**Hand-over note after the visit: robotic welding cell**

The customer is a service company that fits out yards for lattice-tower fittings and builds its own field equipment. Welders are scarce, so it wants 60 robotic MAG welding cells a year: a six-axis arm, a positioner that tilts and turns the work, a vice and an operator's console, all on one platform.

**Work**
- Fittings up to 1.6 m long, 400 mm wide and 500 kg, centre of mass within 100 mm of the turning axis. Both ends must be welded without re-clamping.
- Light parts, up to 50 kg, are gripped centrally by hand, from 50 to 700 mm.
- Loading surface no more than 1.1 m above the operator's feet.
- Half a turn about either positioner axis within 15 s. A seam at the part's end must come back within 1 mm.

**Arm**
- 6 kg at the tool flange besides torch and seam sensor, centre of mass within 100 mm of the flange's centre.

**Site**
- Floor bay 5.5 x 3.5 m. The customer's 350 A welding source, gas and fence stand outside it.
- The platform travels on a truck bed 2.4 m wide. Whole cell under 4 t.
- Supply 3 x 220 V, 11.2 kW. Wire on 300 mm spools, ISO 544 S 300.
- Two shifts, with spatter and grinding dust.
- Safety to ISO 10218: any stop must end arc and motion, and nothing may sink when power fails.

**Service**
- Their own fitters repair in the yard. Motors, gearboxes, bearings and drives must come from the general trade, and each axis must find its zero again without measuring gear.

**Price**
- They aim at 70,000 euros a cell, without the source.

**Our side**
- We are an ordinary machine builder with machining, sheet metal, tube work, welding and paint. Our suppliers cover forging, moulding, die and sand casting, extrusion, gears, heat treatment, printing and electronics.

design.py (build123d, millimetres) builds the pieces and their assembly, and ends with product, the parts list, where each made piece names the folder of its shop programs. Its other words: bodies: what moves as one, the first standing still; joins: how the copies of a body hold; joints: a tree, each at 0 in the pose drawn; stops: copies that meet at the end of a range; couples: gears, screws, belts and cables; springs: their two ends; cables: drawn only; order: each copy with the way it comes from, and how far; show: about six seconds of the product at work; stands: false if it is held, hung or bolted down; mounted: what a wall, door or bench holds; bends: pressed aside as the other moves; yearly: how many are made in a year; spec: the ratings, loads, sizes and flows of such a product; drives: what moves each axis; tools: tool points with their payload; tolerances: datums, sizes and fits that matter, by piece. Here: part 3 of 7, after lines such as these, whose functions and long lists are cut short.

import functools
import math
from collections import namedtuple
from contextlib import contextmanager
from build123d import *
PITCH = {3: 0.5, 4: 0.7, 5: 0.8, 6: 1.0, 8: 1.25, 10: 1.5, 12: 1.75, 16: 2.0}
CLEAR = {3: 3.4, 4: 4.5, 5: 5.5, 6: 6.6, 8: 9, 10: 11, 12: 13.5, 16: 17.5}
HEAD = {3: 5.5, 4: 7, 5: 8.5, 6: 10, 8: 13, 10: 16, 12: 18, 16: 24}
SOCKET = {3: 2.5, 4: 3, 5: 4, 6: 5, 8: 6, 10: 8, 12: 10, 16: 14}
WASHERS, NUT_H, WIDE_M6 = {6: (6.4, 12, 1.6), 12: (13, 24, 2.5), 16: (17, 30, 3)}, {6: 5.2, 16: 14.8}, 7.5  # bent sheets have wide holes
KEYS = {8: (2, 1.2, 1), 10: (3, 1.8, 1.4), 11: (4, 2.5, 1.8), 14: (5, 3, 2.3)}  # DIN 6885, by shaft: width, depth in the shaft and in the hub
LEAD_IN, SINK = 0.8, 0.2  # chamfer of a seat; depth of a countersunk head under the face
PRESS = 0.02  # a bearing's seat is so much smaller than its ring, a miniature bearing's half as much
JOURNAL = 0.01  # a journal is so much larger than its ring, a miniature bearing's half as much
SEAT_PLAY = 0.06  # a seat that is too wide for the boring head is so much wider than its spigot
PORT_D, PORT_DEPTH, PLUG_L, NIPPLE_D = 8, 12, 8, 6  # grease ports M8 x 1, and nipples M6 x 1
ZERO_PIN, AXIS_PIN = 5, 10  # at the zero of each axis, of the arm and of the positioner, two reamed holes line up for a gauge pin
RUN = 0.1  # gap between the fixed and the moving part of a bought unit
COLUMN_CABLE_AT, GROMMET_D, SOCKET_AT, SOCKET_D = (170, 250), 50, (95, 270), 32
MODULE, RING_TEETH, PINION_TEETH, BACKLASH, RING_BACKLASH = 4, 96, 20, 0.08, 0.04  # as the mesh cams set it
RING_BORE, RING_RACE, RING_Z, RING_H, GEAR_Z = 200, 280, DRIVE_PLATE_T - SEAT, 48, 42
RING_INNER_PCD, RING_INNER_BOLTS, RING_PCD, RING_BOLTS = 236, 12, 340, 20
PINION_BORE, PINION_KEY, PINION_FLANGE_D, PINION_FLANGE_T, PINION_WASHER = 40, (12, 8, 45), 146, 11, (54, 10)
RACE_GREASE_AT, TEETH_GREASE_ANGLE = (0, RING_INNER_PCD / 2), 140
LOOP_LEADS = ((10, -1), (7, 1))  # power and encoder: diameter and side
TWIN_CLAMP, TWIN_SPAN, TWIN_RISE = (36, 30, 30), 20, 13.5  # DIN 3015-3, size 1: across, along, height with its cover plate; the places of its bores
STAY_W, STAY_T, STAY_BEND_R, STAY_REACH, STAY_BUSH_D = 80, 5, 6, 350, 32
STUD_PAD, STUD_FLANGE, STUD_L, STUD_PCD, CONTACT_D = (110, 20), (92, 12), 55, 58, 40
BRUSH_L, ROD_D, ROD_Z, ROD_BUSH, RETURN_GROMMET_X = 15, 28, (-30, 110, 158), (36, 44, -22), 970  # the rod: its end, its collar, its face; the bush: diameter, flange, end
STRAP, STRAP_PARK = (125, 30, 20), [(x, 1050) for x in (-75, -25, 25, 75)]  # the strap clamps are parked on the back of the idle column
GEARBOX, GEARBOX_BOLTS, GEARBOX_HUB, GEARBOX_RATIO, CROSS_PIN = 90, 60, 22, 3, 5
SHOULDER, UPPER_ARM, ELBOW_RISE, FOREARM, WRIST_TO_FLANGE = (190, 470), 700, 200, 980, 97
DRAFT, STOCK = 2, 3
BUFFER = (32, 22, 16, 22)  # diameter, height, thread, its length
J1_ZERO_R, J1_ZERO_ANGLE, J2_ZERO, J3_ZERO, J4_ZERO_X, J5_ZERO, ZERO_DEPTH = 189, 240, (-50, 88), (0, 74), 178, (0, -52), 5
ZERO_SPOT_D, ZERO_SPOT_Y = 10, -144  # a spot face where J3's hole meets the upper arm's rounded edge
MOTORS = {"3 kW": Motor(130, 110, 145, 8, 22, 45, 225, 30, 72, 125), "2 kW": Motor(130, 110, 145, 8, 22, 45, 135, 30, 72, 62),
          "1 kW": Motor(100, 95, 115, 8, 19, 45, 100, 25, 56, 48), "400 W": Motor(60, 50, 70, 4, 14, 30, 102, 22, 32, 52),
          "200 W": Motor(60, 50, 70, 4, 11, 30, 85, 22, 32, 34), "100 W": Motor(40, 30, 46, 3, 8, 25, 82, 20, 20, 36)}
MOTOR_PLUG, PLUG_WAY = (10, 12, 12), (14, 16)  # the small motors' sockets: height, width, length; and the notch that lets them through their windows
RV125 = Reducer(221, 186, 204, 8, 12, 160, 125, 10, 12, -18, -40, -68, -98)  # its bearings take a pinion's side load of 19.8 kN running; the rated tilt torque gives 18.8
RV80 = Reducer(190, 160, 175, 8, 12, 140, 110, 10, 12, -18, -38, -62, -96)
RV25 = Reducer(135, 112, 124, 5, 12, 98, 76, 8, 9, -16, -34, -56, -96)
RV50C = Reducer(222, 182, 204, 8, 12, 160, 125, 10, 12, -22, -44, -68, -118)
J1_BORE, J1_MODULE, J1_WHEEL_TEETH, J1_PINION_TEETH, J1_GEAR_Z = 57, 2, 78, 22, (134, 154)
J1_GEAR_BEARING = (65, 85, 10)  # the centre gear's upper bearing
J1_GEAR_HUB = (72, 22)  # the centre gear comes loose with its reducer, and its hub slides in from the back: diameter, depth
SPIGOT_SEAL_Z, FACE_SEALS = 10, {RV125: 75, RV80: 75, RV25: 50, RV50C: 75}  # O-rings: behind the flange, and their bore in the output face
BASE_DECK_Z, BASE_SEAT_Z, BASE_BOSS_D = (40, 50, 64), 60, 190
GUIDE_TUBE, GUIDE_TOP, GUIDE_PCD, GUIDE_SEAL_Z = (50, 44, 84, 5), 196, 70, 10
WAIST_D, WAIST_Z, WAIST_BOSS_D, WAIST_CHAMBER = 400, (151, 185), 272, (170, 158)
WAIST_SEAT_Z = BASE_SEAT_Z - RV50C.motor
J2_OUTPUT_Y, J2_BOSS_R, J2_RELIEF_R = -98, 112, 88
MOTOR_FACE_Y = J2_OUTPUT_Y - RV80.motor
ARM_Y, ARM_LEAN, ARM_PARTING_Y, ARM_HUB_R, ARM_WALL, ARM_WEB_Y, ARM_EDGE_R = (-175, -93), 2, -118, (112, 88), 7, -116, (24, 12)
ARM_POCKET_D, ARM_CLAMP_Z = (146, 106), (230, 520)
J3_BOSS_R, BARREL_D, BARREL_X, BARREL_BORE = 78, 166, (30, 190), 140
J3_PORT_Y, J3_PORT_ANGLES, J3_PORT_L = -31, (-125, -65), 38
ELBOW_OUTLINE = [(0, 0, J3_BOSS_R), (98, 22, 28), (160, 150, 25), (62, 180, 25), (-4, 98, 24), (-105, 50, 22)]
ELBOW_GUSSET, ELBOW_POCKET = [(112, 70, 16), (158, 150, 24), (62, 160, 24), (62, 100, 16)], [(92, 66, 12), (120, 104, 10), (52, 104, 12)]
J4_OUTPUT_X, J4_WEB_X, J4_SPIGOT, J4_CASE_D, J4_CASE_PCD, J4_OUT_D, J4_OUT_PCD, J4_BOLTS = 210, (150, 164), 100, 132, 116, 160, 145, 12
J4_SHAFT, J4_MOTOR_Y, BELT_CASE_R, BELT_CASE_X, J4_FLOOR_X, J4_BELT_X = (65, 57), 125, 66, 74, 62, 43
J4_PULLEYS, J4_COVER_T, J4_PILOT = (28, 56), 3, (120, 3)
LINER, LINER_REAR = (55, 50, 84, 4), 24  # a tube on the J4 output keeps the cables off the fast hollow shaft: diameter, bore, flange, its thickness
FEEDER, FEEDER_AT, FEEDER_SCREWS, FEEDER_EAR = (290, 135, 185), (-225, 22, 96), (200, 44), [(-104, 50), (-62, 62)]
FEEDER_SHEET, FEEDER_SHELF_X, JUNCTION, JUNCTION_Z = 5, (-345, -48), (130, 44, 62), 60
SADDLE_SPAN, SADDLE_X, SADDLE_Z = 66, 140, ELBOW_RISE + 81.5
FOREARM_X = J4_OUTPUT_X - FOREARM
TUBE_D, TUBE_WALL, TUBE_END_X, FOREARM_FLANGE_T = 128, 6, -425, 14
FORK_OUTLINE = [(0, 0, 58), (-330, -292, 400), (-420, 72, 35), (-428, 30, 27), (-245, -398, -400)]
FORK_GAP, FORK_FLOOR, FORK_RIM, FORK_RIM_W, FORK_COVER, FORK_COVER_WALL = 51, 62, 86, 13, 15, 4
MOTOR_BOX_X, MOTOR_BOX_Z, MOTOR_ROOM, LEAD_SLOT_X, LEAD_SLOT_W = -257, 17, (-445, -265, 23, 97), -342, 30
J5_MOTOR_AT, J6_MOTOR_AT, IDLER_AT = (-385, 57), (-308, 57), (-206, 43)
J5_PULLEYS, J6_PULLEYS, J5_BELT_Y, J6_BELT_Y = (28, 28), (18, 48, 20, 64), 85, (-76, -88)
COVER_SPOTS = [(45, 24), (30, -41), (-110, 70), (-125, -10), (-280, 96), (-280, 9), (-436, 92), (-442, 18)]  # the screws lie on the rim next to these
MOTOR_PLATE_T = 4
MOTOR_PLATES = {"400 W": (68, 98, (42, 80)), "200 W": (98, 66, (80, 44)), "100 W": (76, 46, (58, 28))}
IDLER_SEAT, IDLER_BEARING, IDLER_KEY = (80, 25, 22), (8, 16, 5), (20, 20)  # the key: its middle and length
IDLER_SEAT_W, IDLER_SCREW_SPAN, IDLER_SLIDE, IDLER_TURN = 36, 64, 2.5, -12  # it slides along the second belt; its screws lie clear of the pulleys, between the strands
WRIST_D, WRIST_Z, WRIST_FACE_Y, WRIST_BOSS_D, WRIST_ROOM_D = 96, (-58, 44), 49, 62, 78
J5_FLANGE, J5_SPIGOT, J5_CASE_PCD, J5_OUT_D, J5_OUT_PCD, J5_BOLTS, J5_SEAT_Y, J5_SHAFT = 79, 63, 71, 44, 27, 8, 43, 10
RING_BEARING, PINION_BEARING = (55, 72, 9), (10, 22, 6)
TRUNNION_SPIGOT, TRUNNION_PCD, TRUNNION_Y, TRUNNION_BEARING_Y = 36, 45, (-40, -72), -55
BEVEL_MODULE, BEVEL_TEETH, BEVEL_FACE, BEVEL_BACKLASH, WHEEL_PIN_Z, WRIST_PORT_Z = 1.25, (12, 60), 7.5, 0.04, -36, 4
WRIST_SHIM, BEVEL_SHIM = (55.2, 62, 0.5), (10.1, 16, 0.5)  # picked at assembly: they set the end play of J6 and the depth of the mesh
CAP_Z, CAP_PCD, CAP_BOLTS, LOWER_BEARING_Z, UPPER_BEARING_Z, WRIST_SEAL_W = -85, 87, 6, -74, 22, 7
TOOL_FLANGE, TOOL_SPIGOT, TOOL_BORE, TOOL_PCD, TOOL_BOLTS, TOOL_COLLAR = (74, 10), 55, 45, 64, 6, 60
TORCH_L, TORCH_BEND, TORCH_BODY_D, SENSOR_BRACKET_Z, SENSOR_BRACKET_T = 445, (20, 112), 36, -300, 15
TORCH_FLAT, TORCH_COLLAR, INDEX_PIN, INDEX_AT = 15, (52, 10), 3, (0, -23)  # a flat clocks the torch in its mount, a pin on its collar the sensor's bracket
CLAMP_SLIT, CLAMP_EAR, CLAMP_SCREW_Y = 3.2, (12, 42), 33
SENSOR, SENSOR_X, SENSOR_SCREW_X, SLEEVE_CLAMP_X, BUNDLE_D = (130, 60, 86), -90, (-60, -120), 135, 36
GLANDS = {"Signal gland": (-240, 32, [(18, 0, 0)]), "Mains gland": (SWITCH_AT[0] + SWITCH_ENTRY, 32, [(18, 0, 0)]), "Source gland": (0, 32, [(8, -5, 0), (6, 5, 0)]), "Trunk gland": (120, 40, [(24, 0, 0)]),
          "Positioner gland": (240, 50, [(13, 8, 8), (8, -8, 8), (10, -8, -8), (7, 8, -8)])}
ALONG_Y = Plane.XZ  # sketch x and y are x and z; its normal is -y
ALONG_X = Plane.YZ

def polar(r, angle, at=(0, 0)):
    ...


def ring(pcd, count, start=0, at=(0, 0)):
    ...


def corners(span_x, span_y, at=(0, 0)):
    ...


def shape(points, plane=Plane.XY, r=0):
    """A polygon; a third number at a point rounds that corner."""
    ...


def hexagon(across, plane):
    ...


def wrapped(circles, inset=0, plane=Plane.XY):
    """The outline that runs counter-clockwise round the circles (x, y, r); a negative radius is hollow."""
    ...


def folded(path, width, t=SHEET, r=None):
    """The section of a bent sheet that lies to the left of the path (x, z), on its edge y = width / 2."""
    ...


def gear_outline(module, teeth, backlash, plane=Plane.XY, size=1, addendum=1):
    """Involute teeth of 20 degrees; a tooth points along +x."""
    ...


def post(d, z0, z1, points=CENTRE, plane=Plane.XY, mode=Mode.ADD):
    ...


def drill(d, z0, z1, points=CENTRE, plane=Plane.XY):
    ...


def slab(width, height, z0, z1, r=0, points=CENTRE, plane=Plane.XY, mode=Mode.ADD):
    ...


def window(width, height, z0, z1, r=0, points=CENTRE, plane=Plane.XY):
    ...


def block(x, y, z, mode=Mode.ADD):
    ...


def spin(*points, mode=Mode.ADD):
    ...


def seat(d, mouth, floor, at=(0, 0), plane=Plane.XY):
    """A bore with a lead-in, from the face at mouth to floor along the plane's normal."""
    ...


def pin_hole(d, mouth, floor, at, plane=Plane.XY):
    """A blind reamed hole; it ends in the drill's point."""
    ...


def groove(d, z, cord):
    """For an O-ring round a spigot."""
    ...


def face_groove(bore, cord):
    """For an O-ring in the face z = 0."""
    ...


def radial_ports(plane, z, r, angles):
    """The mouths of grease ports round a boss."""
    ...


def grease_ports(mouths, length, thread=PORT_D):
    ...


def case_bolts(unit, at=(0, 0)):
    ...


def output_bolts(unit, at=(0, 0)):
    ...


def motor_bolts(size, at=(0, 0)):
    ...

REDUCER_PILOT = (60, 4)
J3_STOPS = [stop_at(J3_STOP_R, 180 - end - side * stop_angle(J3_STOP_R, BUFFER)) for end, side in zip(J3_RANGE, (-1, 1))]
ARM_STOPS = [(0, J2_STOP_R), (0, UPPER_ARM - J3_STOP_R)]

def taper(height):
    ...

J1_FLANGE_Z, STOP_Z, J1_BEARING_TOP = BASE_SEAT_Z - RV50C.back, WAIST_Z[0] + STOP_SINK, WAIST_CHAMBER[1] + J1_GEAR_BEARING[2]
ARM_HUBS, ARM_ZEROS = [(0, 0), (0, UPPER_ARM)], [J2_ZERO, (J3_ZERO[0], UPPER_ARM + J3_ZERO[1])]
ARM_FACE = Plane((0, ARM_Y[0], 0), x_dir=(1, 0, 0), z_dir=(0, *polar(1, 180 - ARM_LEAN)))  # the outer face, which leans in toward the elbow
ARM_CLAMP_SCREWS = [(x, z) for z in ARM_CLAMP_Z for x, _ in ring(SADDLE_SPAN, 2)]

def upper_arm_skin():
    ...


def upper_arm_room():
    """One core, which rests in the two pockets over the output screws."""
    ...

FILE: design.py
def make_upper_arm():
    with BuildPart() as arm:
        add(upper_arm_skin())
        add(upper_arm_room(), mode=Mode.SUBTRACT)
        for hub, unit, d in zip(ARM_HUBS, (RV80, RV25), ARM_POCKET_D):
            seat(unit.out + SEAT_PLAY, -ARM_Y[1], -J2_OUTPUT_Y, hub, ALONG_Y)
            drill(d - 8, -ARM_WEB_Y, 10 - ARM_WEB_Y, [hub], ALONG_Y)
            drill(CLEAR[unit.out_screw], -ARM_Y[1], -ARM_WEB_Y, output_bolts(unit, hub), ALONG_Y)
        drill(BUFFER[2], -ARM_Y[1], -ARM_WEB_Y, ARM_STOPS, ALONG_Y)
        drill(ZERO_PIN, -ARM_Y[1], -ARM_Y[0], ARM_ZEROS, ALONG_Y)
        drill(ZERO_SPOT_D, -ZERO_SPOT_Y, -ARM_Y[0], ARM_ZEROS[1:], ALONG_Y)
        drill(6, -13, 0, ARM_CLAMP_SCREWS, ARM_FACE)
    return arm.part


J3_CASE_Y = J2_OUTPUT_Y - RV25.back
J3_MOUTHS = radial_ports(ALONG_Y, -J3_PORT_Y, J3_BOSS_R - 1, J3_PORT_ANGLES)
J4_AT, J4_MOTOR_AT = (0, ELBOW_RISE), (J4_MOTOR_Y, ELBOW_RISE)
BELT_CASE = [(*J4_AT, BARREL_D / 2), (*J4_MOTOR_AT, BELT_CASE_R)]
BELT_RIM, SADDLE_SCREWS = 12, ring(SADDLE_SPAN, 2, at=(SADDLE_X, 0))
J4_COVER_SCREWS = [polar(BARREL_D / 2 - BELT_RIM / 2, a, J4_AT) for a in (100, 180, 260)] + [polar(BELT_CASE_R - BELT_RIM / 2, a, J4_MOTOR_AT) for a in (-75, 0, 75)]


def plate_screws(size, at=(0, 0)):
    return corners(*MOTOR_PLATES[size][2], at)


@functools.cache
def elbow_skin():
    """Parted at y = 0, through the barrel."""
    rear, front = BARREL_X[0] - STOCK, BARREL_X[1] + STOCK
    lean = taper(200)
    with BuildPart() as case:
        extrude(wrapped(BELT_CASE, plane=ALONG_X), 100, (1, 0, 0))
        post(BARREL_D, 0, 220, [J4_AT], ALONG_X)
        extrude(shape([(rear - lean / 2, 0), (rear - lean / 4, -100), (front, -100), (front + lean / 4, 0), (front, 84), (BELT_CASE_X + 4, 84), (BELT_CASE_X, 200), (rear, 200)]), 300, (0, 0, 1), mode=Mode.INTERSECT)
    with BuildPart() as gusset:
        extrude(wrapped(ELBOW_GUSSET, plane=ALONG_Y), 50, (0, 1, 0), taper=8)
        fillet(gusset.faces().sort_by(Axis.Y)[-1].edges(), 7)
    with BuildPart() as elbow:
        extrude(wrapped(ELBOW_OUTLINE, plane=ALONG_Y), STOCK - J3_CASE_Y, (0, -1, 0), taper=DRAFT)
        fillet(elbow.faces().sort_by(Axis.Y)[0].edges(), 9)
        extrude(wrapped(ELBOW_POCKET, plane=ALONG_Y.offset(STOCK - J3_CASE_Y)), 48, (0, 1, 0), taper=4, mode=Mode.SUBTRACT)
        add([case.part, gusset.part])
    return elbow.part

@functools.cache
def elbow_room():
    """One core through the barrel, the belt case and the motor's window."""
    with BuildPart() as room:
        post(BARREL_BORE, 10, J4_WEB_X[0] - STOCK, [J4_AT], ALONG_X)
        post(J4_SPIGOT - 2 * STOCK, 10, J4_WEB_X[1] + STOCK, [J4_AT], ALONG_X)
        post(J4_CASE_D + 8, J4_WEB_X[1] + STOCK, 220, [J4_AT], ALONG_X)
        extrude(wrapped(BELT_CASE, BELT_RIM, ALONG_X.offset(10)), J4_FLOOR_X - 12, (1, 0, 0))
        slab(68, 64, 10, 100, 6, [J4_MOTOR_AT], ALONG_X)
        slab(PLUG_WAY[1], 2 * PLUG_WAY[0], 10, 100, 3, [(J4_MOTOR_Y, ELBOW_RISE - MOTORS["400 W"].flange / 2)], ALONG_X)
    return room.part


def make_elbow():
    with BuildPart() as elbow:
        add(elbow_skin())
        add(elbow_room(), mode=Mode.SUBTRACT)
        # J3
        block((-140, 200), (-80, J3_CASE_Y), (-90, 125), Mode.SUBTRACT)
        seat(RV25.spigot + SEAT_PLAY, -J3_CASE_Y, RV25.length - J2_OUTPUT_Y - 1, plane=ALONG_Y)
        drill(140, 0, -MOTOR_FACE_Y, plane=ALONG_Y)
        window(110, 70, 0, -MOTOR_FACE_Y, 11, [(-90, 56)], ALONG_Y)
        seat(MOTORS["1 kW"].pilot, -MOTOR_FACE_Y, -J3_CASE_Y, plane=ALONG_Y)
        drill(5, -J3_CASE_Y - 15, -J3_CASE_Y, case_bolts(RV25), ALONG_Y)
        drill(BUFFER[2], -J3_CASE_Y - BUFFER[3] - 3, -J3_CASE_Y, J3_STOPS, ALONG_Y)
        pin_hole(ZERO_PIN, -J3_CASE_Y, -J3_CASE_Y - 2 * ZERO_DEPTH, J3_ZERO, ALONG_Y)
        drill(8, -MOTOR_FACE_Y, 20 - MOTOR_FACE_Y, motor_bolts("1 kW") + FEEDER_EAR, ALONG_Y)
        grease_ports(J3_MOUTHS, J3_PORT_L)
        # J4
        extrude(wrapped(BELT_CASE, -1, ALONG_X.offset(BARREL_X[0])), 60, (-1, 0, 0), mode=Mode.SUBTRACT)
        drill(BARREL_D + 2, BARREL_X[1], 220, [J4_AT], ALONG_X)
        drill(J4_CASE_D + 4, J4_WEB_X[1], 220, [J4_AT], ALONG_X)
        seat(J4_SPIGOT, J4_WEB_X[1], 100, J4_AT, ALONG_X)
        drill(BARREL_BORE - 14, 100, J4_WEB_X[0], [J4_AT], ALONG_X)
        drill(CLEAR[5], J4_WEB_X[0], J4_WEB_X[1], ring(J4_CASE_PCD, J4_BOLTS, at=J4_AT), ALONG_X)
        window(MOTOR_PLATES["400 W"][0] + 6, MOTOR_PLATES["400 W"][1] + 2, BARREL_X[0], J4_FLOOR_X, 20, [J4_MOTOR_AT], ALONG_X)
        drill(4, J4_FLOOR_X, BELT_CASE_X + 6, plate_screws("400 W", J4_MOTOR_AT), ALONG_X)
        drill(4, BARREL_X[0], BARREL_X[0] + 12, J4_COVER_SCREWS, ALONG_X)
        window(SADDLE_SPAN + 34, 60, SADDLE_Z, SADDLE_Z + 5, 10, [(SADDLE_X, 0)])
        drill(6, ELBOW_RISE + 60, SADDLE_Z, SADDLE_SCREWS)
        pin_hole(ZERO_PIN, ELBOW_RISE - BARREL_D / 2, ELBOW_RISE - BARREL_D / 2 + ZERO_DEPTH, (J4_ZERO_X, 0))
    return elbow.part


def make_j4_cover():
    with BuildPart() as cover:
        extrude(wrapped(BELT_CASE), J4_COVER_T, (0, 0, 1))
        drill(LINER[0] + 0.4, 0, J4_COVER_T, [J4_AT])
        drill(CLEAR[4], 0, J4_COVER_T, J4_COVER_SCREWS)
    return cover.part


LINER_SCREWS = ring(GUIDE_PCD, 3)


def make_j4_liner():
    """z is the elbow's x. It turns with the forearm, and its rear end runs in the cover."""
    d, bore, flange, t = LINER
    with BuildPart() as liner:
        spin((bore, LINER_REAR, 1), (d, LINER_REAR, 0.5), (d, J4_OUTPUT_X), (flange, J4_OUTPUT_X), (flange, J4_OUTPUT_X + t, 0.5), (bore, J4_OUTPUT_X + t, 1))
        drill(CLEAR[4], J4_OUTPUT_X, J4_OUTPUT_X + t, LINER_SCREWS)
    return liner.part


def motor_plate(size):
    """The slots let the motor slide to tension its belt."""
    length, width, _ = MOTOR_PLATES[size]
    with BuildPart() as plate:
        slab(length, width, 0, MOTOR_PLATE_T, 18 if length < width else 7)
        drill(MOTORS[size].pilot + 0.3, 0, MOTOR_PLATE_T)
        drill(MOTORS[size].screw, 0, MOTOR_PLATE_T, motor_bolts(size))
        window(8, CLEAR[4], 0, MOTOR_PLATE_T, CLEAR[4] / 2 - 0.01, plate_screws(size))
    return plate.part


def make_j4_motor_plate():
    return motor_plate("400 W")


def make_j5_motor_plate():
    return motor_plate("200 W")


def make_j6_motor_plate():
    return motor_plate("100 W")


# The feeder's shelf: its x is the arm's y, its y the arm's -x
SHELF_W, SHELF_MID = FEEDER_SHELF_X[1] - FEEDER_SHELF_X[0], sum(FEEDER_SHELF_X) / 2
SHELF_PATH = [(90, FEEDER_AT[2]), (MOTOR_FACE_Y, FEEDER_AT[2]), (MOTOR_FACE_Y, 30)]
JUNCTION_SCREWS = ring(JUNCTION[0] - 30, 2)
SHELF_SCREWS = corners(FEEDER_SCREWS[1], FEEDER_SCREWS[0], (52, SHELF_MID - FEEDER_AT[0]))


def make_feeder_bracket():
    with BuildPart() as bracket:
        extrude(folded(SHELF_PATH, SHELF_W, FEEDER_SHEET, 6), SHELF_W, (0, -1, 0))
        drill(CLEAR[6], 80, FEEDER_AT[2], SHELF_SCREWS)
        drill(CLEAR[8], -10, 10, [(SHELF_MID - x, z) for x, z in FEEDER_EAR], ALONG_X)
        drill(CLEAR[5], -10, 10, [(SHELF_MID - FEEDER_AT[0] - x, JUNCTION_Z) for x, _ in JUNCTION_SCREWS], ALONG_X)
        extrude(shape([(-SHELF_W / 2, 30), (-SHELF_W / 2 + 22, 30), (-SHELF_W / 2 + 7, 54), (-SHELF_W / 2, 54)], ALONG_X.offset(-10)), 20, (1, 0, 0), mode=Mode.SUBTRACT)
    return bracket.part


RING_SEAT = RING_BEARING[1] - PRESS
J4_DOWELS, J4_OUT_BOLTS = [(J4_OUT_PCD / 2, 0)], ring(J4_OUT_PCD, J4_BOLTS, 180 / J4_BOLTS)
J5_CASE_BOLTS, J5_OUT_BOLTS = ring(J5_CASE_PCD, J5_BOLTS, 22.5), ring(J5_OUT_PCD, J5_BOLTS, 22.5)
IDLER_SCREWS = ring(IDLER_SCREW_SPAN, 2, IDLER_TURN, IDLER_AT)
IDLER_PLANE = Plane(ALONG_Y.location * Pos(*IDLER_AT) * Rot(0, 0, IDLER_TURN))
IDLER_POCKET = (IDLER_SEAT[0] + 4 * IDLER_SLIDE, IDLER_SEAT_W + 6, 11)


def on_rim(inset):
    rim = wrapped(FORK_OUTLINE, inset).wire()
    return [tuple(round(v, 1) for v in rim.closest_points(Vertex(x, y, 0))[0])[:2] for x, y in COVER_SPOTS]


COVER_SCREWS = on_rim(7)


@functools.cache
def forearm_skin():
    """Parted at y = 0; the pockets for the belts are drawn from both sides."""
    rim = FORK_RIM + STOCK
    with BuildPart() as tube:
        spin((0, FOREARM_X - STOCK - 3), (J4_OUT_D, FOREARM_X - STOCK), (J4_OUT_D, FOREARM_X + FOREARM_FLANGE_T), (TUBE_D + 4, FOREARM_X + FOREARM_FLANGE_T), (TUBE_D, FOREARM_X + 30),
             (TUBE_D, TUBE_END_X, 3), (0, TUBE_END_X + 3))
    with BuildPart() as forearm:
        for side in (-1, 1):
            extrude(wrapped(FORK_OUTLINE, plane=ALONG_Y), rim, (0, side, 0), taper=1.2)
        for side in (-1, 1):
            extrude(wrapped(FORK_OUTLINE, FORK_RIM_W - 1, ALONG_Y.offset(-side * rim)), rim - FORK_FLOOR - 2, (0, -side, 0), taper=DRAFT, mode=Mode.SUBTRACT)
        add(ALONG_X.location * tube.part)
    return forearm.part


@functools.cache
def forearm_room():
    """One core: the tube's bore, the motors' box and the gap of the fork."""
    x0, x1, z0, z1 = MOTOR_ROOM
    with BuildPart() as room:
        post(TUBE_D - 2 * TUBE_WALL, FOREARM_X - 10, TUBE_END_X + 4, plane=ALONG_X)
        gap = [(TUBE_END_X + 4, -90), (90, -90), (90, 130), (MOTOR_BOX_X, 130), (MOTOR_BOX_X, MOTOR_BOX_Z, 15), (TUBE_END_X + 4, MOTOR_BOX_Z)]
        extrude(shape(gap, ALONG_Y), FORK_GAP, both=True)
        slab(x1 - x0, z1 - z0, 1 - FORK_GAP, FORK_GAP - 1, 22, [((x0 + x1) / 2, (z0 + z1) / 2)], ALONG_Y)
        slab(LEAD_SLOT_W, 2 * FORK_GAP - 14, 0, z0 + 10, 8, [(LEAD_SLOT_X, 0)])
        slab(68, 64, -FORK_FLOOR - 2, 0, 6, [J5_MOTOR_AT], ALONG_Y)
        slab(48, 44, 0, FORK_FLOOR + 2, 5, [J6_MOTOR_AT], ALONG_Y)
        for side, size, (x, z) in ((-1, "200 W", J5_MOTOR_AT), (1, "100 W", J6_MOTOR_AT)):
            slab(2 * PLUG_WAY[0], PLUG_WAY[1], 0, side * (FORK_FLOOR + 2), 3, [(x - side * MOTORS[size].flange / 2, z)], ALONG_Y)
    return room.part


def make_forearm():
    with BuildPart() as forearm:
        add(forearm_skin())
        add(forearm_room(), mode=Mode.SUBTRACT)
        drill(200, FOREARM_X - 10, FOREARM_X, plane=ALONG_X)
        drill(CLEAR[5], FOREARM_X, FOREARM_X + 20, J4_OUT_BOLTS, ALONG_X)
        drill(5, FOREARM_X, FOREARM_X + 20, J4_DOWELS, ALONG_X)
        seat(J4_PILOT[0] + SEAT_PLAY, FOREARM_X, FOREARM_X + J4_PILOT[1] + 1, plane=ALONG_X)
        pin_hole(ZERO_PIN, -J4_OUT_D / 2, ZERO_DEPTH - J4_OUT_D / 2, (FOREARM_X + FOREARM_FLANGE_T / 2, 0))
        drill(ZERO_PIN, FORK_GAP, FORK_RIM, [J5_ZERO], ALONG_Y)
        for side, size, at in ((-1, "200 W", J5_MOTOR_AT), (1, "100 W", J6_MOTOR_AT)):
            window(600, 300, side * FORK_RIM, side * 100, points=[(-200, 20)], plane=ALONG_Y)
            window(MOTOR_PLATES[size][0] + 8, MOTOR_PLATES[size][1] + 2, side * FORK_FLOOR, side * FORK_RIM, 7, [at], ALONG_Y)
            drill(4, side * (FORK_GAP - 2), side * FORK_FLOOR, plate_screws(size, at), ALONG_Y)
            drill(4, side * (FORK_RIM - 13), side * FORK_RIM, COVER_SCREWS, ALONG_Y)
        # J5: the reducer's seat on the left, the support bearing's on the right
        drill(J5_FLANGE + 2, -FORK_RIM, -FORK_FLOOR, plane=ALONG_Y)
        seat(J5_SPIGOT, -FORK_FLOOR, 0, plane=ALONG_Y)
        drill(3, -FORK_FLOOR, -FORK_GAP, J5_CASE_BOLTS, ALONG_Y)
        seat(RING_SEAT, FORK_FLOOR + 2, -TRUNNION_BEARING_Y, plane=ALONG_Y)
        drill(RING_BEARING[1] - 4, 0, FORK_FLOOR, plane=ALONG_Y)
        window(*IDLER_POCKET[:2], FORK_FLOOR, FORK_RIM, IDLER_POCKET[2], plane=IDLER_PLANE)
        drill(IDLER_SEAT[1] + 2 * IDLER_SLIDE + 1, 0, FORK_FLOOR, [IDLER_AT], ALONG_Y)
        drill(4, FORK_GAP, FORK_FLOOR, IDLER_SCREWS, ALONG_Y)
    return forearm.part


COVER_INSET, COVER_SINK, COVER_NOTCH = 2, 6, 9
COVER_NOTCHES = list(zip(COVER_SCREWS, on_rim(-8)))


@functools.cache
def cover_skin():
    """The right belt cover, in the forearm's x and z; its rim stands on z = 0."""
    with BuildPart() as cover:
        extrude(wrapped(FORK_OUTLINE, COVER_INSET, Plane.XY.offset(-STOCK)), FORK_COVER + STOCK, (0, 0, 1), taper=DRAFT)
        fillet(cover.faces().sort_by(Axis.Z)[-1].edges(), 9)
    return cover.part


@functools.cache
def cover_room():
    with BuildPart() as room:
        for z in (-25, FORK_COVER - FORK_COVER_WALL):
            extrude(wrapped(FORK_OUTLINE, FORK_RIM_W, Plane.XY.offset(-STOCK)), abs(z + STOCK), (0, 0, z), taper=5)
        fillet(room.faces().sort_by(Axis.Z)[-1].edges(), 3)
    return room.part


def make_right_belt_cover():
    with BuildPart() as cover:
        add(cover_skin())
        add(cover_room(), mode=Mode.SUBTRACT)
        split(bisect_by=Plane.XY)
        drill(CLEAR[4], 0, FORK_COVER, COVER_SCREWS)
        with BuildSketch(Plane.XY.offset(COVER_SINK)):
            for screw, outside in COVER_NOTCHES:
                SlotCenterPoint(outside, screw, COVER_NOTCH)
        extrude(amount=FORK_COVER, mode=Mode.SUBTRACT)
    return cover.part


def make_left_belt_cover():
    with BuildPart() as cover:
        add(make_right_belt_cover())
        mirror(about=Plane.XZ, mode=Mode.REPLACE)
    return cover.part


def make_idler_seat():
    """z outward from the floor of the belt pocket. Its slots let it slide to tension the second belt."""
    flange, d, length = IDLER_SEAT
    outside, width = IDLER_BEARING[1] - PRESS / 2, IDLER_BEARING[2]
    top, low = MOTOR_PLATE_T, MOTOR_PLATE_T - length
    with BuildPart() as part:
        spin((outside, low, 0.3), (d, low, 0.5), (d, 0), (flange, 0, 0.5), (flange, top, 0.5), (outside, top, 0.3), (outside, top - width), (outside - 2, top - width), (outside - 2, low + width), (outside, low + width))
        slab(flange, IDLER_SEAT_W, low, top, mode=Mode.INTERSECT)
        window(CLEAR[4] + 2 * IDLER_SLIDE, CLEAR[4], 0, top, CLEAR[4] / 2 - 0.01, ring(IDLER_SCREW_SPAN, 2))
    return part.part


IDLER_END = -J6_BELT_Y[1] - FORK_FLOOR + 6


def keyway(d, z, length):
    """In a shaft, toward +y."""
    width, depth, _ = KEYS[d]
    window(width, length, -d, depth - d / 2, width / 2 - 0.01, [(0, z)], ALONG_Y)


def make_idler_shaft():
    low, d = MOTOR_PLATE_T - IDLER_SEAT[2], IDLER_BEARING[0]
    with BuildPart() as shaft:
        spin((0, low - 2), (10, low - 2, 0.3), (10, low), (d + JOURNAL / 2, low), (d + JOURNAL / 2, MOTOR_PLATE_T), (d - 0.02, MOTOR_PLATE_T + 1), (d - 0.02, IDLER_END, 0.5), (0, IDLER_END))
        keyway(d, *IDLER_KEY)
    return shaft.part


CAP_SCREWS, TRUNNION_SCREWS = ring(CAP_PCD, CAP_BOLTS), ring(TRUNNION_PCD, 4, 45)
CAP_SEAL_Z, TRUNNION_SEAL_Z = WRIST_Z[0] + 2.5, WRIST_FACE_Y - 4
WRIST_MOUTHS = radial_ports(Plane.XY, WRIST_PORT_Z, WRIST_D / 2 - 3, [180])


@functools.cache
def wrist_skin():
    """Parted through both axes."""
    low, top, face = WRIST_Z[0] - STOCK, WRIST_Z[1] + STOCK, WRIST_FACE_Y + STOCK
    with BuildPart() as boss:
        spin((0, -face - 2), (WRIST_BOSS_D, -face), (WRIST_BOSS_D, face), (0, face + 2))
    with BuildPart() as wrist:
        revolve(shape([(0, low - 2), (WRIST_D / 2, low - 2), (WRIST_D / 2, -36, 30), (WRIST_D / 2 - 3, -20, 30), (WRIST_D / 2 - 3, top, 8), (0, top + 2)], Plane.XZ), Axis.Z)
        extrude(shape([(-50, low), (0, low - 2), (50, low), (50, top + 5), (-50, top + 5)], ALONG_Y), 50, both=True, mode=Mode.INTERSECT)
        add(ALONG_Y.location * boss.part)
    return wrist.part


def make_wrist():
    outside = RING_BEARING[1]
    with BuildPart() as wrist:
        add(wrist_skin())
        block((-60, 60), (-60, 60), (-80, WRIST_Z[0]), Mode.SUBTRACT)
        block((-60, 60), (-60, 60), (WRIST_Z[1], 60), Mode.SUBTRACT)
        for side in (-1, 1):
            drill(100, side * WRIST_FACE_Y, side * 60, plane=ALONG_Y)
        seat(WRIST_ROOM_D, WRIST_Z[0], UPPER_BEARING_Z - 4)
        drill(outside - 4, *WRIST_Z)
        seat(RING_SEAT, WRIST_Z[1], UPPER_BEARING_Z)
        drill(4, WRIST_Z[0], WRIST_Z[0] + 12, CAP_SCREWS)
        seat(TRUNNION_SPIGOT, WRIST_FACE_Y, -J5_SEAT_Y, plane=ALONG_Y)
        drill(4, WRIST_FACE_Y - 20, WRIST_FACE_Y, TRUNNION_SCREWS, ALONG_Y)
        drill(CLEAR[4], -WRIST_FACE_Y, -J5_SEAT_Y, J5_OUT_BOLTS, ALONG_Y)
        seat(14, -WRIST_FACE_Y, -J5_SEAT_Y, plane=ALONG_Y)
        pin_hole(ZERO_PIN, WRIST_D / 2, WRIST_D / 2 - ZERO_DEPTH, J5_ZERO, ALONG_Y)
        grease_ports(WRIST_MOUTHS, PORT_DEPTH)
    return wrist.part


def make_wrist_cap():
    top, shoulder, outside = WRIST_Z[0], LOWER_BEARING_Z + RING_BEARING[2], RING_BEARING[1]
    with BuildPart() as cap:
        spin((RING_SEAT, CAP_Z, LEAD_IN), (WRIST_D, CAP_Z, 1), (WRIST_D, top, 0.5), (WRIST_ROOM_D - 0.03, top), (WRIST_ROOM_D - 0.03, top + 5, LEAD_IN), (outside - 4, top + 5), (outside - 4, shoulder), (RING_SEAT, shoulder))
        drill(CLEAR[4], CAP_Z, top, CAP_SCREWS)
        pin_hole(ZERO_PIN, WRIST_D / 2, WRIST_D / 2 - ZERO_DEPTH, (0, CAP_Z + ZERO_PIN), ALONG_Y)
        groove(WRIST_ROOM_D, CAP_SEAL_Z, 1.5)
    return cap.part


CIRCLIP_Z, CIRCLIP_PLAY = UPPER_BEARING_Z + RING_BEARING[2] + WRIST_SHIM[2], 0.15
TOOL_SCREWS, TOOL_DOWEL = ring(TOOL_PCD, TOOL_BOLTS), [polar(TOOL_PCD / 2, 180 / TOOL_BOLTS)]


def make_tool_flange():
    face, d = -WRIST_TO_FLANGE, RING_BEARING[0] + JOURNAL
    back = face + TOOL_FLANGE[1]
    with BuildPart() as flange:
        spin((TOOL_BORE, face - 3, LEAD_IN), (TOOL_SPIGOT - 0.02, face - 3, 0.5), (TOOL_SPIGOT - 0.02, face), (TOOL_FLANGE[0], face, 0.5), (TOOL_FLANGE[0], back, 0.5), (TOOL_COLLAR, back), (TOOL_COLLAR, LOWER_BEARING_Z, 0.5), (d, LOWER_BEARING_Z),
             (d, CIRCLIP_Z - CIRCLIP_PLAY), (52, CIRCLIP_Z - CIRCLIP_PLAY), (52, CIRCLIP_Z + 2), (d, CIRCLIP_Z + 2), (d, WRIST_Z[1], LEAD_IN), (TOOL_BORE, WRIST_Z[1], LEAD_IN))  # groove for DIN 471 55 x 2
        drill(4, face, back, TOOL_SCREWS)
        pin_hole(5, face, face + 7, *TOOL_DOWEL)
        pin_hole(ZERO_PIN, TOOL_FLANGE[0] / 2, TOOL_FLANGE[0] / 2 - ZERO_DEPTH, (0, (face + back) / 2), ALONG_Y)
        drill(CROSS_PIN, -d, d, [(0, WHEEL_PIN_Z)], ALONG_X)
    return flange.part


def make_trunnion():
    """z outward from the wrist centre. It carries the J6 pinion inside and the wrist's support bearing outside."""
    start, end, rim = -TRUNNION_Y[0], -TRUNNION_Y[1], RING_BEARING[2] - TRUNNION_BEARING_Y
    outside, width = PINION_BEARING[1] - PRESS / 2, PINION_BEARING[2]
    with BuildPart() as trunnion:
        spin((outside, start, 0.4), (TRUNNION_SPIGOT - 0.02, start, LEAD_IN), (TRUNNION_SPIGOT - 0.02, WRIST_FACE_Y), (RING_BEARING[0] + JOURNAL, WRIST_FACE_Y, LEAD_IN), (RING_BEARING[0] + JOURNAL, rim), (59, rim), (59, end, 0.5),
             (outside, end, 0.4), (outside, end - width), (outside - 3, end - width), (outside - 3, start + width), (outside, start + width))
        drill(CLEAR[4], WRIST_FACE_Y, end, TRUNNION_SCREWS)
        groove(TRUNNION_SPIGOT, TRUNNION_SEAL_Z, 1.5)
    return trunnion.part


def make_sensor_bracket():
    """It lies on the torch's collar, and a screw across its slit clamps it."""
    side, t, (ear, tip) = SENSOR[1] / 3, SENSOR_BRACKET_T, CLAMP_EAR
    outline = [(-135, -side - 14, 3), (18, -side - 14, 16), (40, -12, 10), (SLEEVE_CLAMP_X + 20, -12, 5), (SLEEVE_CLAMP_X + 20, 12, 5), (32, 12, 10), (ear, 24, 4), (ear, tip, 3), (-ear, tip, 3), (-ear, 24, 4),
               (-24, 18, 8), (-24, -side, 1.6), (-135, -side, 3)]
    with BuildPart() as bracket:
        extrude(shape(outline), t, (0, 0, 1))
        drill(TORCH_BODY_D, 0, t)
        block((-CLAMP_SLIT / 2, CLAMP_SLIT / 2), (0, tip), (0, t), Mode.SUBTRACT)
        drill(CLEAR[6], 0, ear, [(CLAMP_SCREW_Y, t / 2)], ALONG_X)
        drill(6, -ear, 0, [(CLAMP_SCREW_Y, t / 2)], ALONG_X)
        drill(INDEX_PIN, 0, t, [INDEX_AT])
        drill(CLEAR[5], side, side + 14, [(x, t / 2) for x in SENSOR_SCREW_X], ALONG_Y)
        drill(CLEAR[5], 0, t, ring(20, 2, at=(SLEEVE_CLAMP_X, 0)))
    return bracket.part


# ---------------------------------------------------------------- bought parts, to their outside sizes

def tapped(d, points, z0, z1, male=False):
    return [{"male": male, "d": d, "pitch": PITCH[d], "from": [x, y, z0], "to": [x, y, z1]} for x, y in points]


def make_cap_screw(d, length):
    with BuildPart() as screw:
        spin((0, -length), (d, -length, min(0.6, 0.12 * d)), (d, 0), (HEAD[d], 0), (HEAD[d], d, d / 10), (0, d))
        extrude(hexagon(SOCKET[d], Plane.XY.offset(d)), 0.55 * d, (0, 0, -1), mode=Mode.SUBTRACT)
    return screw.part


def make_countersunk_screw(d, length):
    with BuildPart() as screw:
        spin((0, -length), (d, -length, 0.1 * d), (d, -0.62 * d), (2.24 * d, 0), (0, 0))
        extrude(hexagon(SOCKET[d] - 1, Plane.XY), 0.44 * d, (0, 0, -1), mode=Mode.SUBTRACT)
    return screw.part


def make_set_screw(d, length):
    with BuildPart() as screw:
        spin((0, -length), (d, -length, 0.12 * d), (d, 0), (0, 0))
        extrude(hexagon(d / 2, Plane.XY), 0.39 * length, (0, 0, -1), mode=Mode.SUBTRACT)
    return screw.part


def make_hex_bolt(d, length):
    with BuildPart() as bolt:
        spin((0, -length), (d, -length, 0.6), (d, 0), (0, 0))
        extrude(hexagon(HEAD[d], Plane.XY), 0.63 * d, (0, 0, 1))
    return bolt.part


def make_nut(d):
    with BuildPart() as nut:
        extrude(hexagon(HEAD[d], Plane.XY), NUT_H[d], (0, 0, 1))
        drill(d, 0, d)
    return nut.part


def make_clinch_nut():
    with BuildPart() as nut:
        spin((4, -0.9), (5.4, -0.9), (5.4, 0), (7.9, 0), (7.9, 2), (4, 2))
    return nut.part


EARTH_STUD = (14, 2)  # length, and the height of its collar


def make_earth_stud():
    length, collar = EARTH_STUD
    with BuildPart() as stud:
        spin((0, 0), (16, 0), (16, collar), (6, collar), (6, length, 0.6), (0, length))
    return stud.part


def make_stud(d, length):
    with BuildPart() as stud:
        spin((0, -length), (d, -length, 0.6), (d, 0), (0, 0))
    return stud.part


def make_dowel(d, length):
    with BuildPart() as pin:
        spin((0, 0), (d, 0, d / 10), (d, length, d / 10), (0, length))
    return pin.part


def make_ring(bore, outside, width):
    with BuildPart() as part:
        spin((bore, 0), (outside, 0, min(0.5, width / 8)), (outside, width, min(0.5, width / 8)), (bore, width))
    return part.part


def race(bore, outside):
    return bore + 0.32 * (outside - bore)


def make_inner_ring(bore, outside, width):
    with BuildPart() as inner:
        spin((bore, 0, min(1, width / 16)), (race(bore, outside), 0), (race(bore, outside), width), (bore, width, min(1, width / 16)))
    return inner.part


def make_outer_ring(bore, outside, width):
    with BuildPart() as outer:
        inside = race(bore, outside) + RUN
        spin((inside, 0.3), (outside - (outside - bore) / 3, 0.3), (outside - (outside - bore) / 3, 0), (outside, 0, min(1, width / 16)), (outside, width, min(1, width / 16)),
             (outside - (outside - bore) / 3, width), (outside - (outside - bore) / 3, width - 0.3), (inside, width - 0.3))
    return outer.part


def make_o_ring(bore, cord):
    """Drawn unsqueezed"""
    with BuildPart() as seal:
        Torus((bore + cord) / 2, cord / 2)
    return seal.part


def make_key(width, length):
    with BuildPart() as key:
        slab(width, length, 0, width, width / 2 - 0.01)
    return key.part


def make_pinion_key():
    """Round at y = 0, square at its far end."""
    width, height, length = PINION_KEY
    with BuildPart() as key:
        extrude(shape([(-width / 2, 0, width / 2 - 0.01), (width / 2, 0, width / 2 - 0.01), (width / 2, length), (-width / 2, length)]), height, (0, 0, 1))
        chamfer(key.faces().sort_by(Axis.Z)[-1].edges(), 0.4)
    return key.part


def fixed_key(d, z0, z1, side=1):
    """The key that a bought shaft is sold with, toward +y or -y."""
    width, depth, _ = KEYS[d]
    block((-width / 2, width / 2), (0, side * (d / 2 - depth + width)), (z0, z1))


def make_circlip():
    with BuildPart() as clip:
        post(60, 0, 2)
        drill(52, 0, 2)
        window(10, 4, 0, 2, points=[(28, 0)])
    return clip.part


def make_eye_bolt():
    with BuildPart() as eye:
        spin((0, -20), (12, -20, 0.6), (12, 0), (30, 0), (26, 10), (0, 10))
        with Locations(Pos(0, 0, 28) * Rot(90, 0, 0)):
            Torus(21, 6)
    return eye.part


def make_grommet(wall, d=GROMMET_D):
    with BuildPart() as grommet:
        spin((d - 8, -3), (d + 8, -3, 1), (d + 8, 0), (d, 0), (d, wall), (d + 2, wall), (d - 2, wall + 2), (d - 8, wall + 2))
    return grommet.part


def make_snap_bush():
    d = STAY_BUSH_D
    with BuildPart() as bush:
        spin((d - 5, -2, 1), (d + 4, -2), (d + 4, 0), (d - 0.3, 0), (d - 0.3, STAY_T + 0.3), (d + 1, STAY_T + 0.3), (d - 2, STAY_T + 5), (d - 5, STAY_T + 5, 1))
    return bush.part


def make_guide_bush():
    """z from the rim of the cable guide."""
    d, bore = GUIDE_TUBE[:2]
    with BuildPart() as bush:
        spin((bore - 4, -8), (bore, -8), (bore, 0), (d - 1.2, 0), (d - 1.2, -6), (d + 4, -6), (d + 4, 3, 1), (bore - 4, 3, 2))
    return bush.part


def make_gland(name):
    _, thread, cables = GLANDS[name]
    with BuildPart() as gland:
        spin((0, -12), (thread, -12, 1), (thread, 0), (thread + 2, 0), (thread + 2, 32, 4), (0, 32))
        extrude(hexagon(thread + 4, Plane.XY), 6, (0, 0, 1))
        for d, x, y in cables:
            drill(d, -12, 32, [(x, -y)])
    return gland.part


def make_earth_lug():
    with BuildPart() as lug:
        slab(12, 24, 0, 1, 5, [(0, 6)])
        post(6, -26, -14, [(0, 3)], ALONG_Y)
        drill(6.4, 0, 1)
    return lug.part


def make_cable_clip():
    """For a 6 mm lead along y."""
    with BuildPart() as clip:
        slab(20, 20, 0, 1.5, 2)
        slab(9, 5, 1.5, 9.5)
        drill(6, -10, 10, [(0, EARTH_STUD[1] + 3)], ALONG_Y)
    return clip.part


def make_twin_clamp():
    """For two leads along y. Its two halves and its cover plate are drawn as one, shut on the leads"""
    across, along, height = TWIN_CLAMP
    with BuildPart() as clamp:
        slab(across, along, 0, height, 2)
        drill(CLEAR[6], 0, height)
        for d, side in LOOP_LEADS:
            drill(d, -along, along, [(side * TWIN_SPAN / 2, TWIN_RISE)], ALONG_Y)
    return clamp.part


def make_buffer(d, height, thread, length):
    with BuildPart() as buffer:
        spin((0, -length), (thread, -length, 0.6), (thread, 0), (d, 0), (d, height, 2), (0, height))
    return buffer.part


def make_brush():
    with BuildPart() as brush:
        spin((0, -BRUSH_L), (CONTACT_D - 0.2, -BRUSH_L, 1), (CONTACT_D - 0.2, 0), (10, 0), (10, 12, 0.6), (0, 12))
    return brush.part


def make_grease_nipple():
    with BuildPart() as nipple:
        spin((0, -5.5), (NIPPLE_D, -5.5, 0.5), (NIPPLE_D, 0), (4.8, 3), (4.8, 6), (6.5, 7.5), (4, 10.5), (0, 10.5))
        extrude(hexagon(7, Plane.XY), 3, (0, 0, 1))
    return nipple.part

def make_strap_clamp():
    """Along y, with its nose toward -y and its support screw at the other end."""
    length, width, t = STRAP
    with BuildPart() as strap:
        extrude(shape([(-length / 2, 0), (length / 2, 0), (length / 2, t), (14 - length / 2, t), (-length / 2, t / 2)], ALONG_X), width / 2, both=True)
        window(14, 50, 0, t, 6.99, [(0, -18)])
        post(12, t, t + 40, [(0, length / 2 - 15)])
        post(25, t + 40, t + 50, [(0, length / 2 - 15)])
    return strap.part


def make_cable_lug():
    with BuildPart() as lug:
        slab(44, 24, 0, 4, 8, [(10, 0)])
        post(18, 28, 62, [(0, 9)], ALONG_X)
        drill(10.5, 0, 4)
    return lug.part


def make_cable_saddle():
    with BuildPart() as saddle:
        slab(86, 22, 0, 2, 4)
        post(48, -11, 11, [(0, 24)], ALONG_Y)
        slab(48, 22, 0, 24)
        drill(44, -11, 11, [(0, 24)], ALONG_Y)
        window(44, 22, 0, 24)
        drill(CLEAR[6], 0, 2, ring(SADDLE_SPAN, 2))
    return saddle.part


def make_sleeve_clamp():
    with BuildPart() as clamp:
        slab(36, 24, 0, 20, 5)
        post(42, 20, 44)
        drill(BUNDLE_D, 24, 44)
        block((-30, 0), (-12, 12), (26, 35), Mode.SUBTRACT)
        drill(5, 0, 14, ring(20, 2))
    return clamp.part


# Servo motors: z from the flange's face, the shaft toward +z, the plugs toward -x
def flange_t(size):
    return {130: 12, 100: 12, 60: 6, 40: 4}[MOTORS[size].flange]


def motor_section(size, z):
    m = MOTORS[size]
    half, corner = m.flange / 2, (m.pcd - HEAD[m.screw] - 2) / math.sqrt(2) - m.flange / 2
    return shape([(x * a, y * b) for x, y, pairs in ((1, 1, 1), (-1, 1, -1), (-1, -1, 1), (1, -1, -1)) for a, b in ((half, corner), (corner, half))[::pairs]], Plane.XY.offset(z))


def brake_z(size):
    return -MOTORS[size].body + round(0.27 * MOTORS[size].flange + 6)


def rotor_z(size):
    return brake_z(size) + 8, brake_z(size) + 8 + MOTORS[size].rotor_l


def small_plug_z(size, encoder):
    return 10 - MOTORS[size].body - MOTORS[size].encoder if encoder else brake_z(size) + 10


def small_plug(size, encoder, start):
    height, width, length = MOTOR_PLUG
    slab(width, length, -MOTORS[size].flange / 2 - height, -start, 2, [(0, small_plug_z(size, encoder))], ALONG_X)


def make_stator(size):
    m = MOTORS[size]
    with BuildPart() as stator:
        slab(m.flange, m.flange, -flange_t(size), 0, m.flange / 10)
        extrude(motor_section(size, 0), -brake_z(size), (0, 0, -1))
        spin((0, 0), (m.pilot - 0.02, 0), (m.pilot - 0.02, 5 if m.flange > 60 else 3, 0.5), (0, 5 if m.flange > 60 else 3))
        drill(m.shaft + 2 * RUN, brake_z(size), 5)
        drill(m.rotor + 1, rotor_z(size)[0] - 1, rotor_z(size)[1] + 1)
        drill(CLEAR[m.screw], -flange_t(size), 0, motor_bolts(size))
        if m.flange > 60:
            post(34, -m.flange / 2 - 26, 2 - m.flange / 2, [(0, brake_z(size) + 22)], ALONG_X)
        else:
            small_plug(size, False, m.flange / 2 - 2)
        if m.flange == 130:
            face_groove(m.pilot + 4, 2.5)
        if m.flange == 100:
            groove(m.pilot, 2.5, 1.5)
    return stator.part


def make_brake(size):
    m = MOTORS[size]
    with BuildPart() as brake:
        extrude(motor_section(size, -m.body), m.body + brake_z(size), (0, 0, 1))
        drill(m.shaft + 2 * RUN, -m.body, 0)
        drill(0.7 * m.flange, brake_z(size) - 6, brake_z(size) - 2)
    return brake.part


def make_encoder(size):
    m = MOTORS[size]
    d, end = 0.8 * m.flange, -m.body - m.encoder
    with BuildPart() as encoder:
        spin((0, end), (d, end, 3), (d, -m.body), (d - 6, -m.body), (d - 6, -m.body - 6), (m.shaft + 2, -m.body - 6), (m.shaft + 2, -m.body - 12), (0, -m.body - 12))
        if m.flange > 60:
            post(20, -d / 2 - 24, 2 - d / 2, [(0, end + 12)], ALONG_X)
        else:
            small_plug(size, True, d / 2 - 3)
    return encoder.part


def make_rotor(size):
    m = MOTORS[size]
    with BuildPart() as rotor:
        spin((0, -m.body - 10), (m.shaft, -m.body - 10), (m.shaft, m.shaft_l, 0.5), (0, m.shaft_l))
        post(m.rotor, *rotor_z(size))
        post(0.7 * m.flange - 2, brake_z(size) - 5.8, brake_z(size) - 2.2)
        if m.flange > 60:
            block((0, m.shaft / 2 + 2.5), (-3, 3), (12, m.shaft_l - 3))
            drill(6, m.shaft_l - 16, m.shaft_l)
        else:
            fixed_key(m.shaft, m.shaft_l - 18, m.shaft_l - 2)
    return rotor.part


def make_reducer_case(unit):
    bore = unit.out + 2 * RUN
    with BuildPart() as case:
        spin((bore, -8), (unit.spigot - 0.02, -8, LEAD_IN), (unit.spigot - 0.02, unit.front), (unit.flange, unit.front, 1), (unit.flange, unit.back, 1), (unit.spigot - 0.02, unit.back),
             (unit.spigot - 0.02, unit.length, LEAD_IN), (bore, unit.length), (bore, -45), (bore + 6, -45), (bore + 6, -25), (bore, -25))
        drill(CLEAR[unit.screw], unit.back, unit.front, case_bolts(unit))
        groove(unit.spigot, unit.back - SPIGOT_SEAL_Z, 2)
    return case.part


def make_reducer_output(unit, bore):
    with BuildPart() as output:
        spin((bore, 0), (unit.out - 0.02, 0, LEAD_IN), (unit.out - 0.02, -25 - RUN), (unit.out + 6, -25 - RUN), (unit.out + 6, RUN - 45), (unit.out - 0.02, RUN - 45), (unit.out - 0.02, unit.length + 1), (bore, unit.length + 1))
        drill(unit.out_screw, -20, 0, output_bolts(unit))
        face_groove(FACE_SEALS[unit], 2)
        drill(unit.out / 6, unit.length, unit.length + 12, ring(0.66 * unit.out + 10 * (unit is RV50C), 3, 30))  # the three crankshafts
        if unit is RV125:
            seat(REDUCER_PILOT[0], 0, -REDUCER_PILOT[1] - 1)
        if unit is RV50C:
            seat(J1_GEAR_HUB[0] + 2 * RUN, unit.length + 1, unit.length + J1_GEAR_HUB[1])
    return output.part


INPUT_END = 82


def input_d(size):
    return MOTORS[size].shaft + 13


def make_input_gear(size):
    m = MOTORS[size]
    with BuildPart() as gear:
        spin((m.shaft, 8), (input_d(size), 8), (input_d(size), INPUT_END, 1), (CLEAR[6], INPUT_END), (CLEAR[6], m.shaft_l), (m.shaft, m.shaft_l))
        block((0, m.shaft / 2 + 2.8), (-3, 3), (8, m.shaft_l), Mode.SUBTRACT)
    return gear.part


def make_j1_centre_gear():
    """z as on the arm."""
    hub, low = J1_GEAR_HUB[0], BASE_SEAT_Z - RV50C.length - J1_GEAR_HUB[1] + RUN
    with BuildPart() as gear:
        extrude(gear_outline(J1_MODULE, J1_WHEEL_TEETH, 0.15, Plane.XY.offset(J1_GEAR_Z[0])), J1_GEAR_Z[1] - J1_GEAR_Z[0], (0, 0, 1))
        spin((0, low), (hub, low, LEAD_IN), (hub, J1_GEAR_Z[0]), (0, J1_GEAR_Z[0]))
        post(J1_GEAR_BEARING[0] + 5, J1_GEAR_Z[1], WAIST_CHAMBER[1])
        spin((0, WAIST_CHAMBER[1]), (J1_GEAR_BEARING[0] + JOURNAL, WAIST_CHAMBER[1]), (J1_GEAR_BEARING[0] + JOURNAL, J1_BEARING_TOP, 0.5), (0, J1_BEARING_TOP))
        drill(J1_BORE, 0, J1_BEARING_TOP)
    return gear.part


J1_PINION_END = WAIST_SEAT_Z - J1_GEAR_Z[0] + 2


def make_j1_input_gear():
    """z from the motor's face."""
    m = MOTORS["2 kW"]
    with BuildPart() as gear:
        extrude(gear_outline(J1_MODULE, J1_PINION_TEETH, 0.15, Plane.XY.offset(J1_PINION_END)), 23, (0, 0, -1))
        post(36, 8, J1_PINION_END - 23)
        drill(m.shaft, 0, J1_PINION_END)
        block((0, m.shaft / 2 + 2.8), (-3, 3), (0, J1_PINION_END), Mode.SUBTRACT)
        drill(6, -20, 0, [(0, 15)], ALONG_X)
    return gear.part


RING_TOP = GEAR_Z + RING_H


def make_slewing_inner():
    with BuildPart() as inner:
        spin((RING_BORE, RING_Z), (RING_RACE, RING_Z, 1), (RING_RACE, 52), (RING_RACE + 14, 59), (RING_RACE, 66), (RING_RACE, RING_Z + RING_H), (RING_BORE, RING_Z + RING_H))
        drill(CLEAR[12], 0, RING_TOP, ring(RING_INNER_PCD, RING_INNER_BOLTS, 15))
        drill(NIPPLE_D - 1, RING_Z, 61, [RACE_GREASE_AT])
        drill(NIPPLE_D - 2, -RING_RACE, 2 - RACE_GREASE_AT[1], [(0, 59)], ALONG_Y)
    return inner.part


def make_slewing_gear():
    bore = RING_RACE + 2 * RUN
    with BuildPart() as gear:
        extrude(gear_outline(MODULE, RING_TEETH, RING_BACKLASH, Plane.XY.offset(GEAR_Z)), RING_H, (0, 0, 1))
        spin((0, 0), (bore, 0), (bore, 52), (bore + 14, 59), (bore, 66), (bore, RING_TOP), (0, RING_TOP), mode=Mode.SUBTRACT)
        drill(16, RING_TOP - 32, RING_TOP, ring(RING_PCD, RING_BOLTS))
    return gear.part


# Strain wave reducers. J4: z is the elbow's x. J5: z from the output's face toward the wrist
def make_j4_case():
    web0, web1 = J4_WEB_X
    with BuildPart() as case:
        spin((J4_SHAFT[0] + 2 * RUN, 100), (88, 100, 1), (88, web0), (J4_SPIGOT - 0.02, web0, LEAD_IN), (J4_SPIGOT - 0.02, web1), (J4_CASE_D, web1, 1), (J4_CASE_D, 191.9), (104.2, 191.9), (104.2, 170), (J4_SHAFT[0] + 2 * RUN, 170))
        drill(5, web1, web1 + 14, ring(J4_CASE_PCD, J4_BOLTS))
    return case.part


def make_j4_output():
    with BuildPart() as output:
        spin((86.2, 170.1), (104, 170.1), (104, 192), (J4_OUT_D, 192, 1), (J4_OUT_D, J4_OUTPUT_X, 1), (LINER[0] + 0.1, J4_OUTPUT_X, 1), (LINER[0] + 0.1, 204.1), (J4_SHAFT[0] + 2 * RUN, 204.1), (J4_SHAFT[0] + 2 * RUN, 186.1), (86.2, 186.1))
        drill(5, J4_OUTPUT_X - 15, J4_OUTPUT_X, J4_OUT_BOLTS)
        drill(5, J4_OUTPUT_X - 8, J4_OUTPUT_X, J4_DOWELS)
        spin((100, J4_OUTPUT_X), (J4_PILOT[0], J4_OUTPUT_X), (J4_PILOT[0], J4_OUTPUT_X + J4_PILOT[1], 0.5), (100, J4_OUTPUT_X + J4_PILOT[1]))
        drill(4, J4_OUTPUT_X - 10, J4_OUTPUT_X, LINER_SCREWS)
    return output.part


def make_j4_wave_generator():
    with BuildPart() as wave:
        spin((J4_SHAFT[1], 33, 1), (J4_SHAFT[0], 33, 0.5), (J4_SHAFT[0], 170.1), (86, 170.1), (86, 186), (J4_SHAFT[0], 186), (J4_SHAFT[0], 204), (J4_SHAFT[1], 204))
    return wave.part


J5_SEAT, J5_FLANGE_T = WRIST_FACE_Y - FORK_FLOOR, 7


def make_j5_case():
    with BuildPart() as case:
        spin((J5_OUT_D + 0.2, -2.5), (J5_SPIGOT - 0.02, -2.5, LEAD_IN), (J5_SPIGOT - 0.02, J5_SEAT), (J5_FLANGE, J5_SEAT, 0.5), (J5_FLANGE, J5_SEAT - J5_FLANGE_T, 0.5), (60, J5_SEAT - J5_FLANGE_T), (60, -28, 1),
             (J5_SHAFT + 0.2, -28), (J5_SHAFT + 0.2, -23.1), (J5_OUT_D + 4.2, -23.1), (J5_OUT_D + 4.2, -8), (J5_OUT_D + 0.2, -8))
        drill(CLEAR[3], -30, 0, J5_CASE_BOLTS)
    return case.part


def make_j5_output():
    with BuildPart() as output:
        spin((0, 3), (13.98, 3, 0.5), (13.98, 0), (J5_OUT_D, 0, 0.5), (J5_OUT_D, -8.1), (J5_OUT_D + 4, -8.1), (J5_OUT_D + 4, -23), (40.2, -23), (40.2, -12), (0, -12))
        drill(4, -9, 0, J5_OUT_BOLTS)
    return output.part


def make_j5_wave_generator():
    with BuildPart() as wave:
        spin((0, -12.1), (40, -12.1), (40, -23), (J5_SHAFT, -23), (J5_SHAFT, -43, 0.5), (0, -43))
        fixed_key(J5_SHAFT, -42, -30, -1)
    return wave.part


# Pulleys: teeth, belt pitch, belt width, bore, length of the hub on the -z side, set screw
PULLEYS = {"J4 motor pulley": (J4_PULLEYS[0], 5, 15, 14, 0, 4), "J4 pulley": (J4_PULLEYS[1], 5, 15, J4_SHAFT[0], 0, 4),
           "J5 motor pulley": (J5_PULLEYS[0], 3, 9, 11, 0, 3), "J5 pulley": (J5_PULLEYS[1], 3, 9, J5_SHAFT, 0, 3),
           "J6 motor pulley": (J6_PULLEYS[0], 3, 6, 8, 0, 3), "Idler large pulley": (J6_PULLEYS[1], 3, 6, 8, -J6_BELT_Y[0] - FORK_FLOOR - MOTOR_PLATE_T, 3),
           "Idler small pulley": (J6_PULLEYS[2], 3, 9, 8, 0, 3), "J6 pulley": (J6_PULLEYS[3], 3, 9, PINION_BEARING[0], TRUNNION_Y[1] - J6_BELT_Y[1], 3)}
SET_SCREW_L = {3: 3, 4: 5, 6: 6}


def pulley_d(name):
    teeth, pitch = PULLEYS[name][:2]
    return pitch * (teeth / math.pi - 0.24)


def make_pulley(name):
    teeth, pitch, width, bore, hub, screw = PULLEYS[name]
    d, half = pulley_d(name), width / 2 + 0.5
    with BuildPart() as pulley:
        post(d, -half, half)
        drill(0.62 * pitch, -half, half, ring(d - 0.2 * pitch, teeth, 180 / teeth))
        post(d + 4, half, half + 1)
        post(d + 4, -half - 1, -half)
        if hub:
            post(bore + 5, -hub, -half)
        drill(bore, -40, 40)
        if bore in KEYS:
            block((-KEYS[bore][0] / 2, KEYS[bore][0] / 2), (0, bore / 2 + KEYS[bore][2]), (-40, 40), Mode.SUBTRACT)
        drill(screw, 0, d, plane=ALONG_X)
    return pulley.part
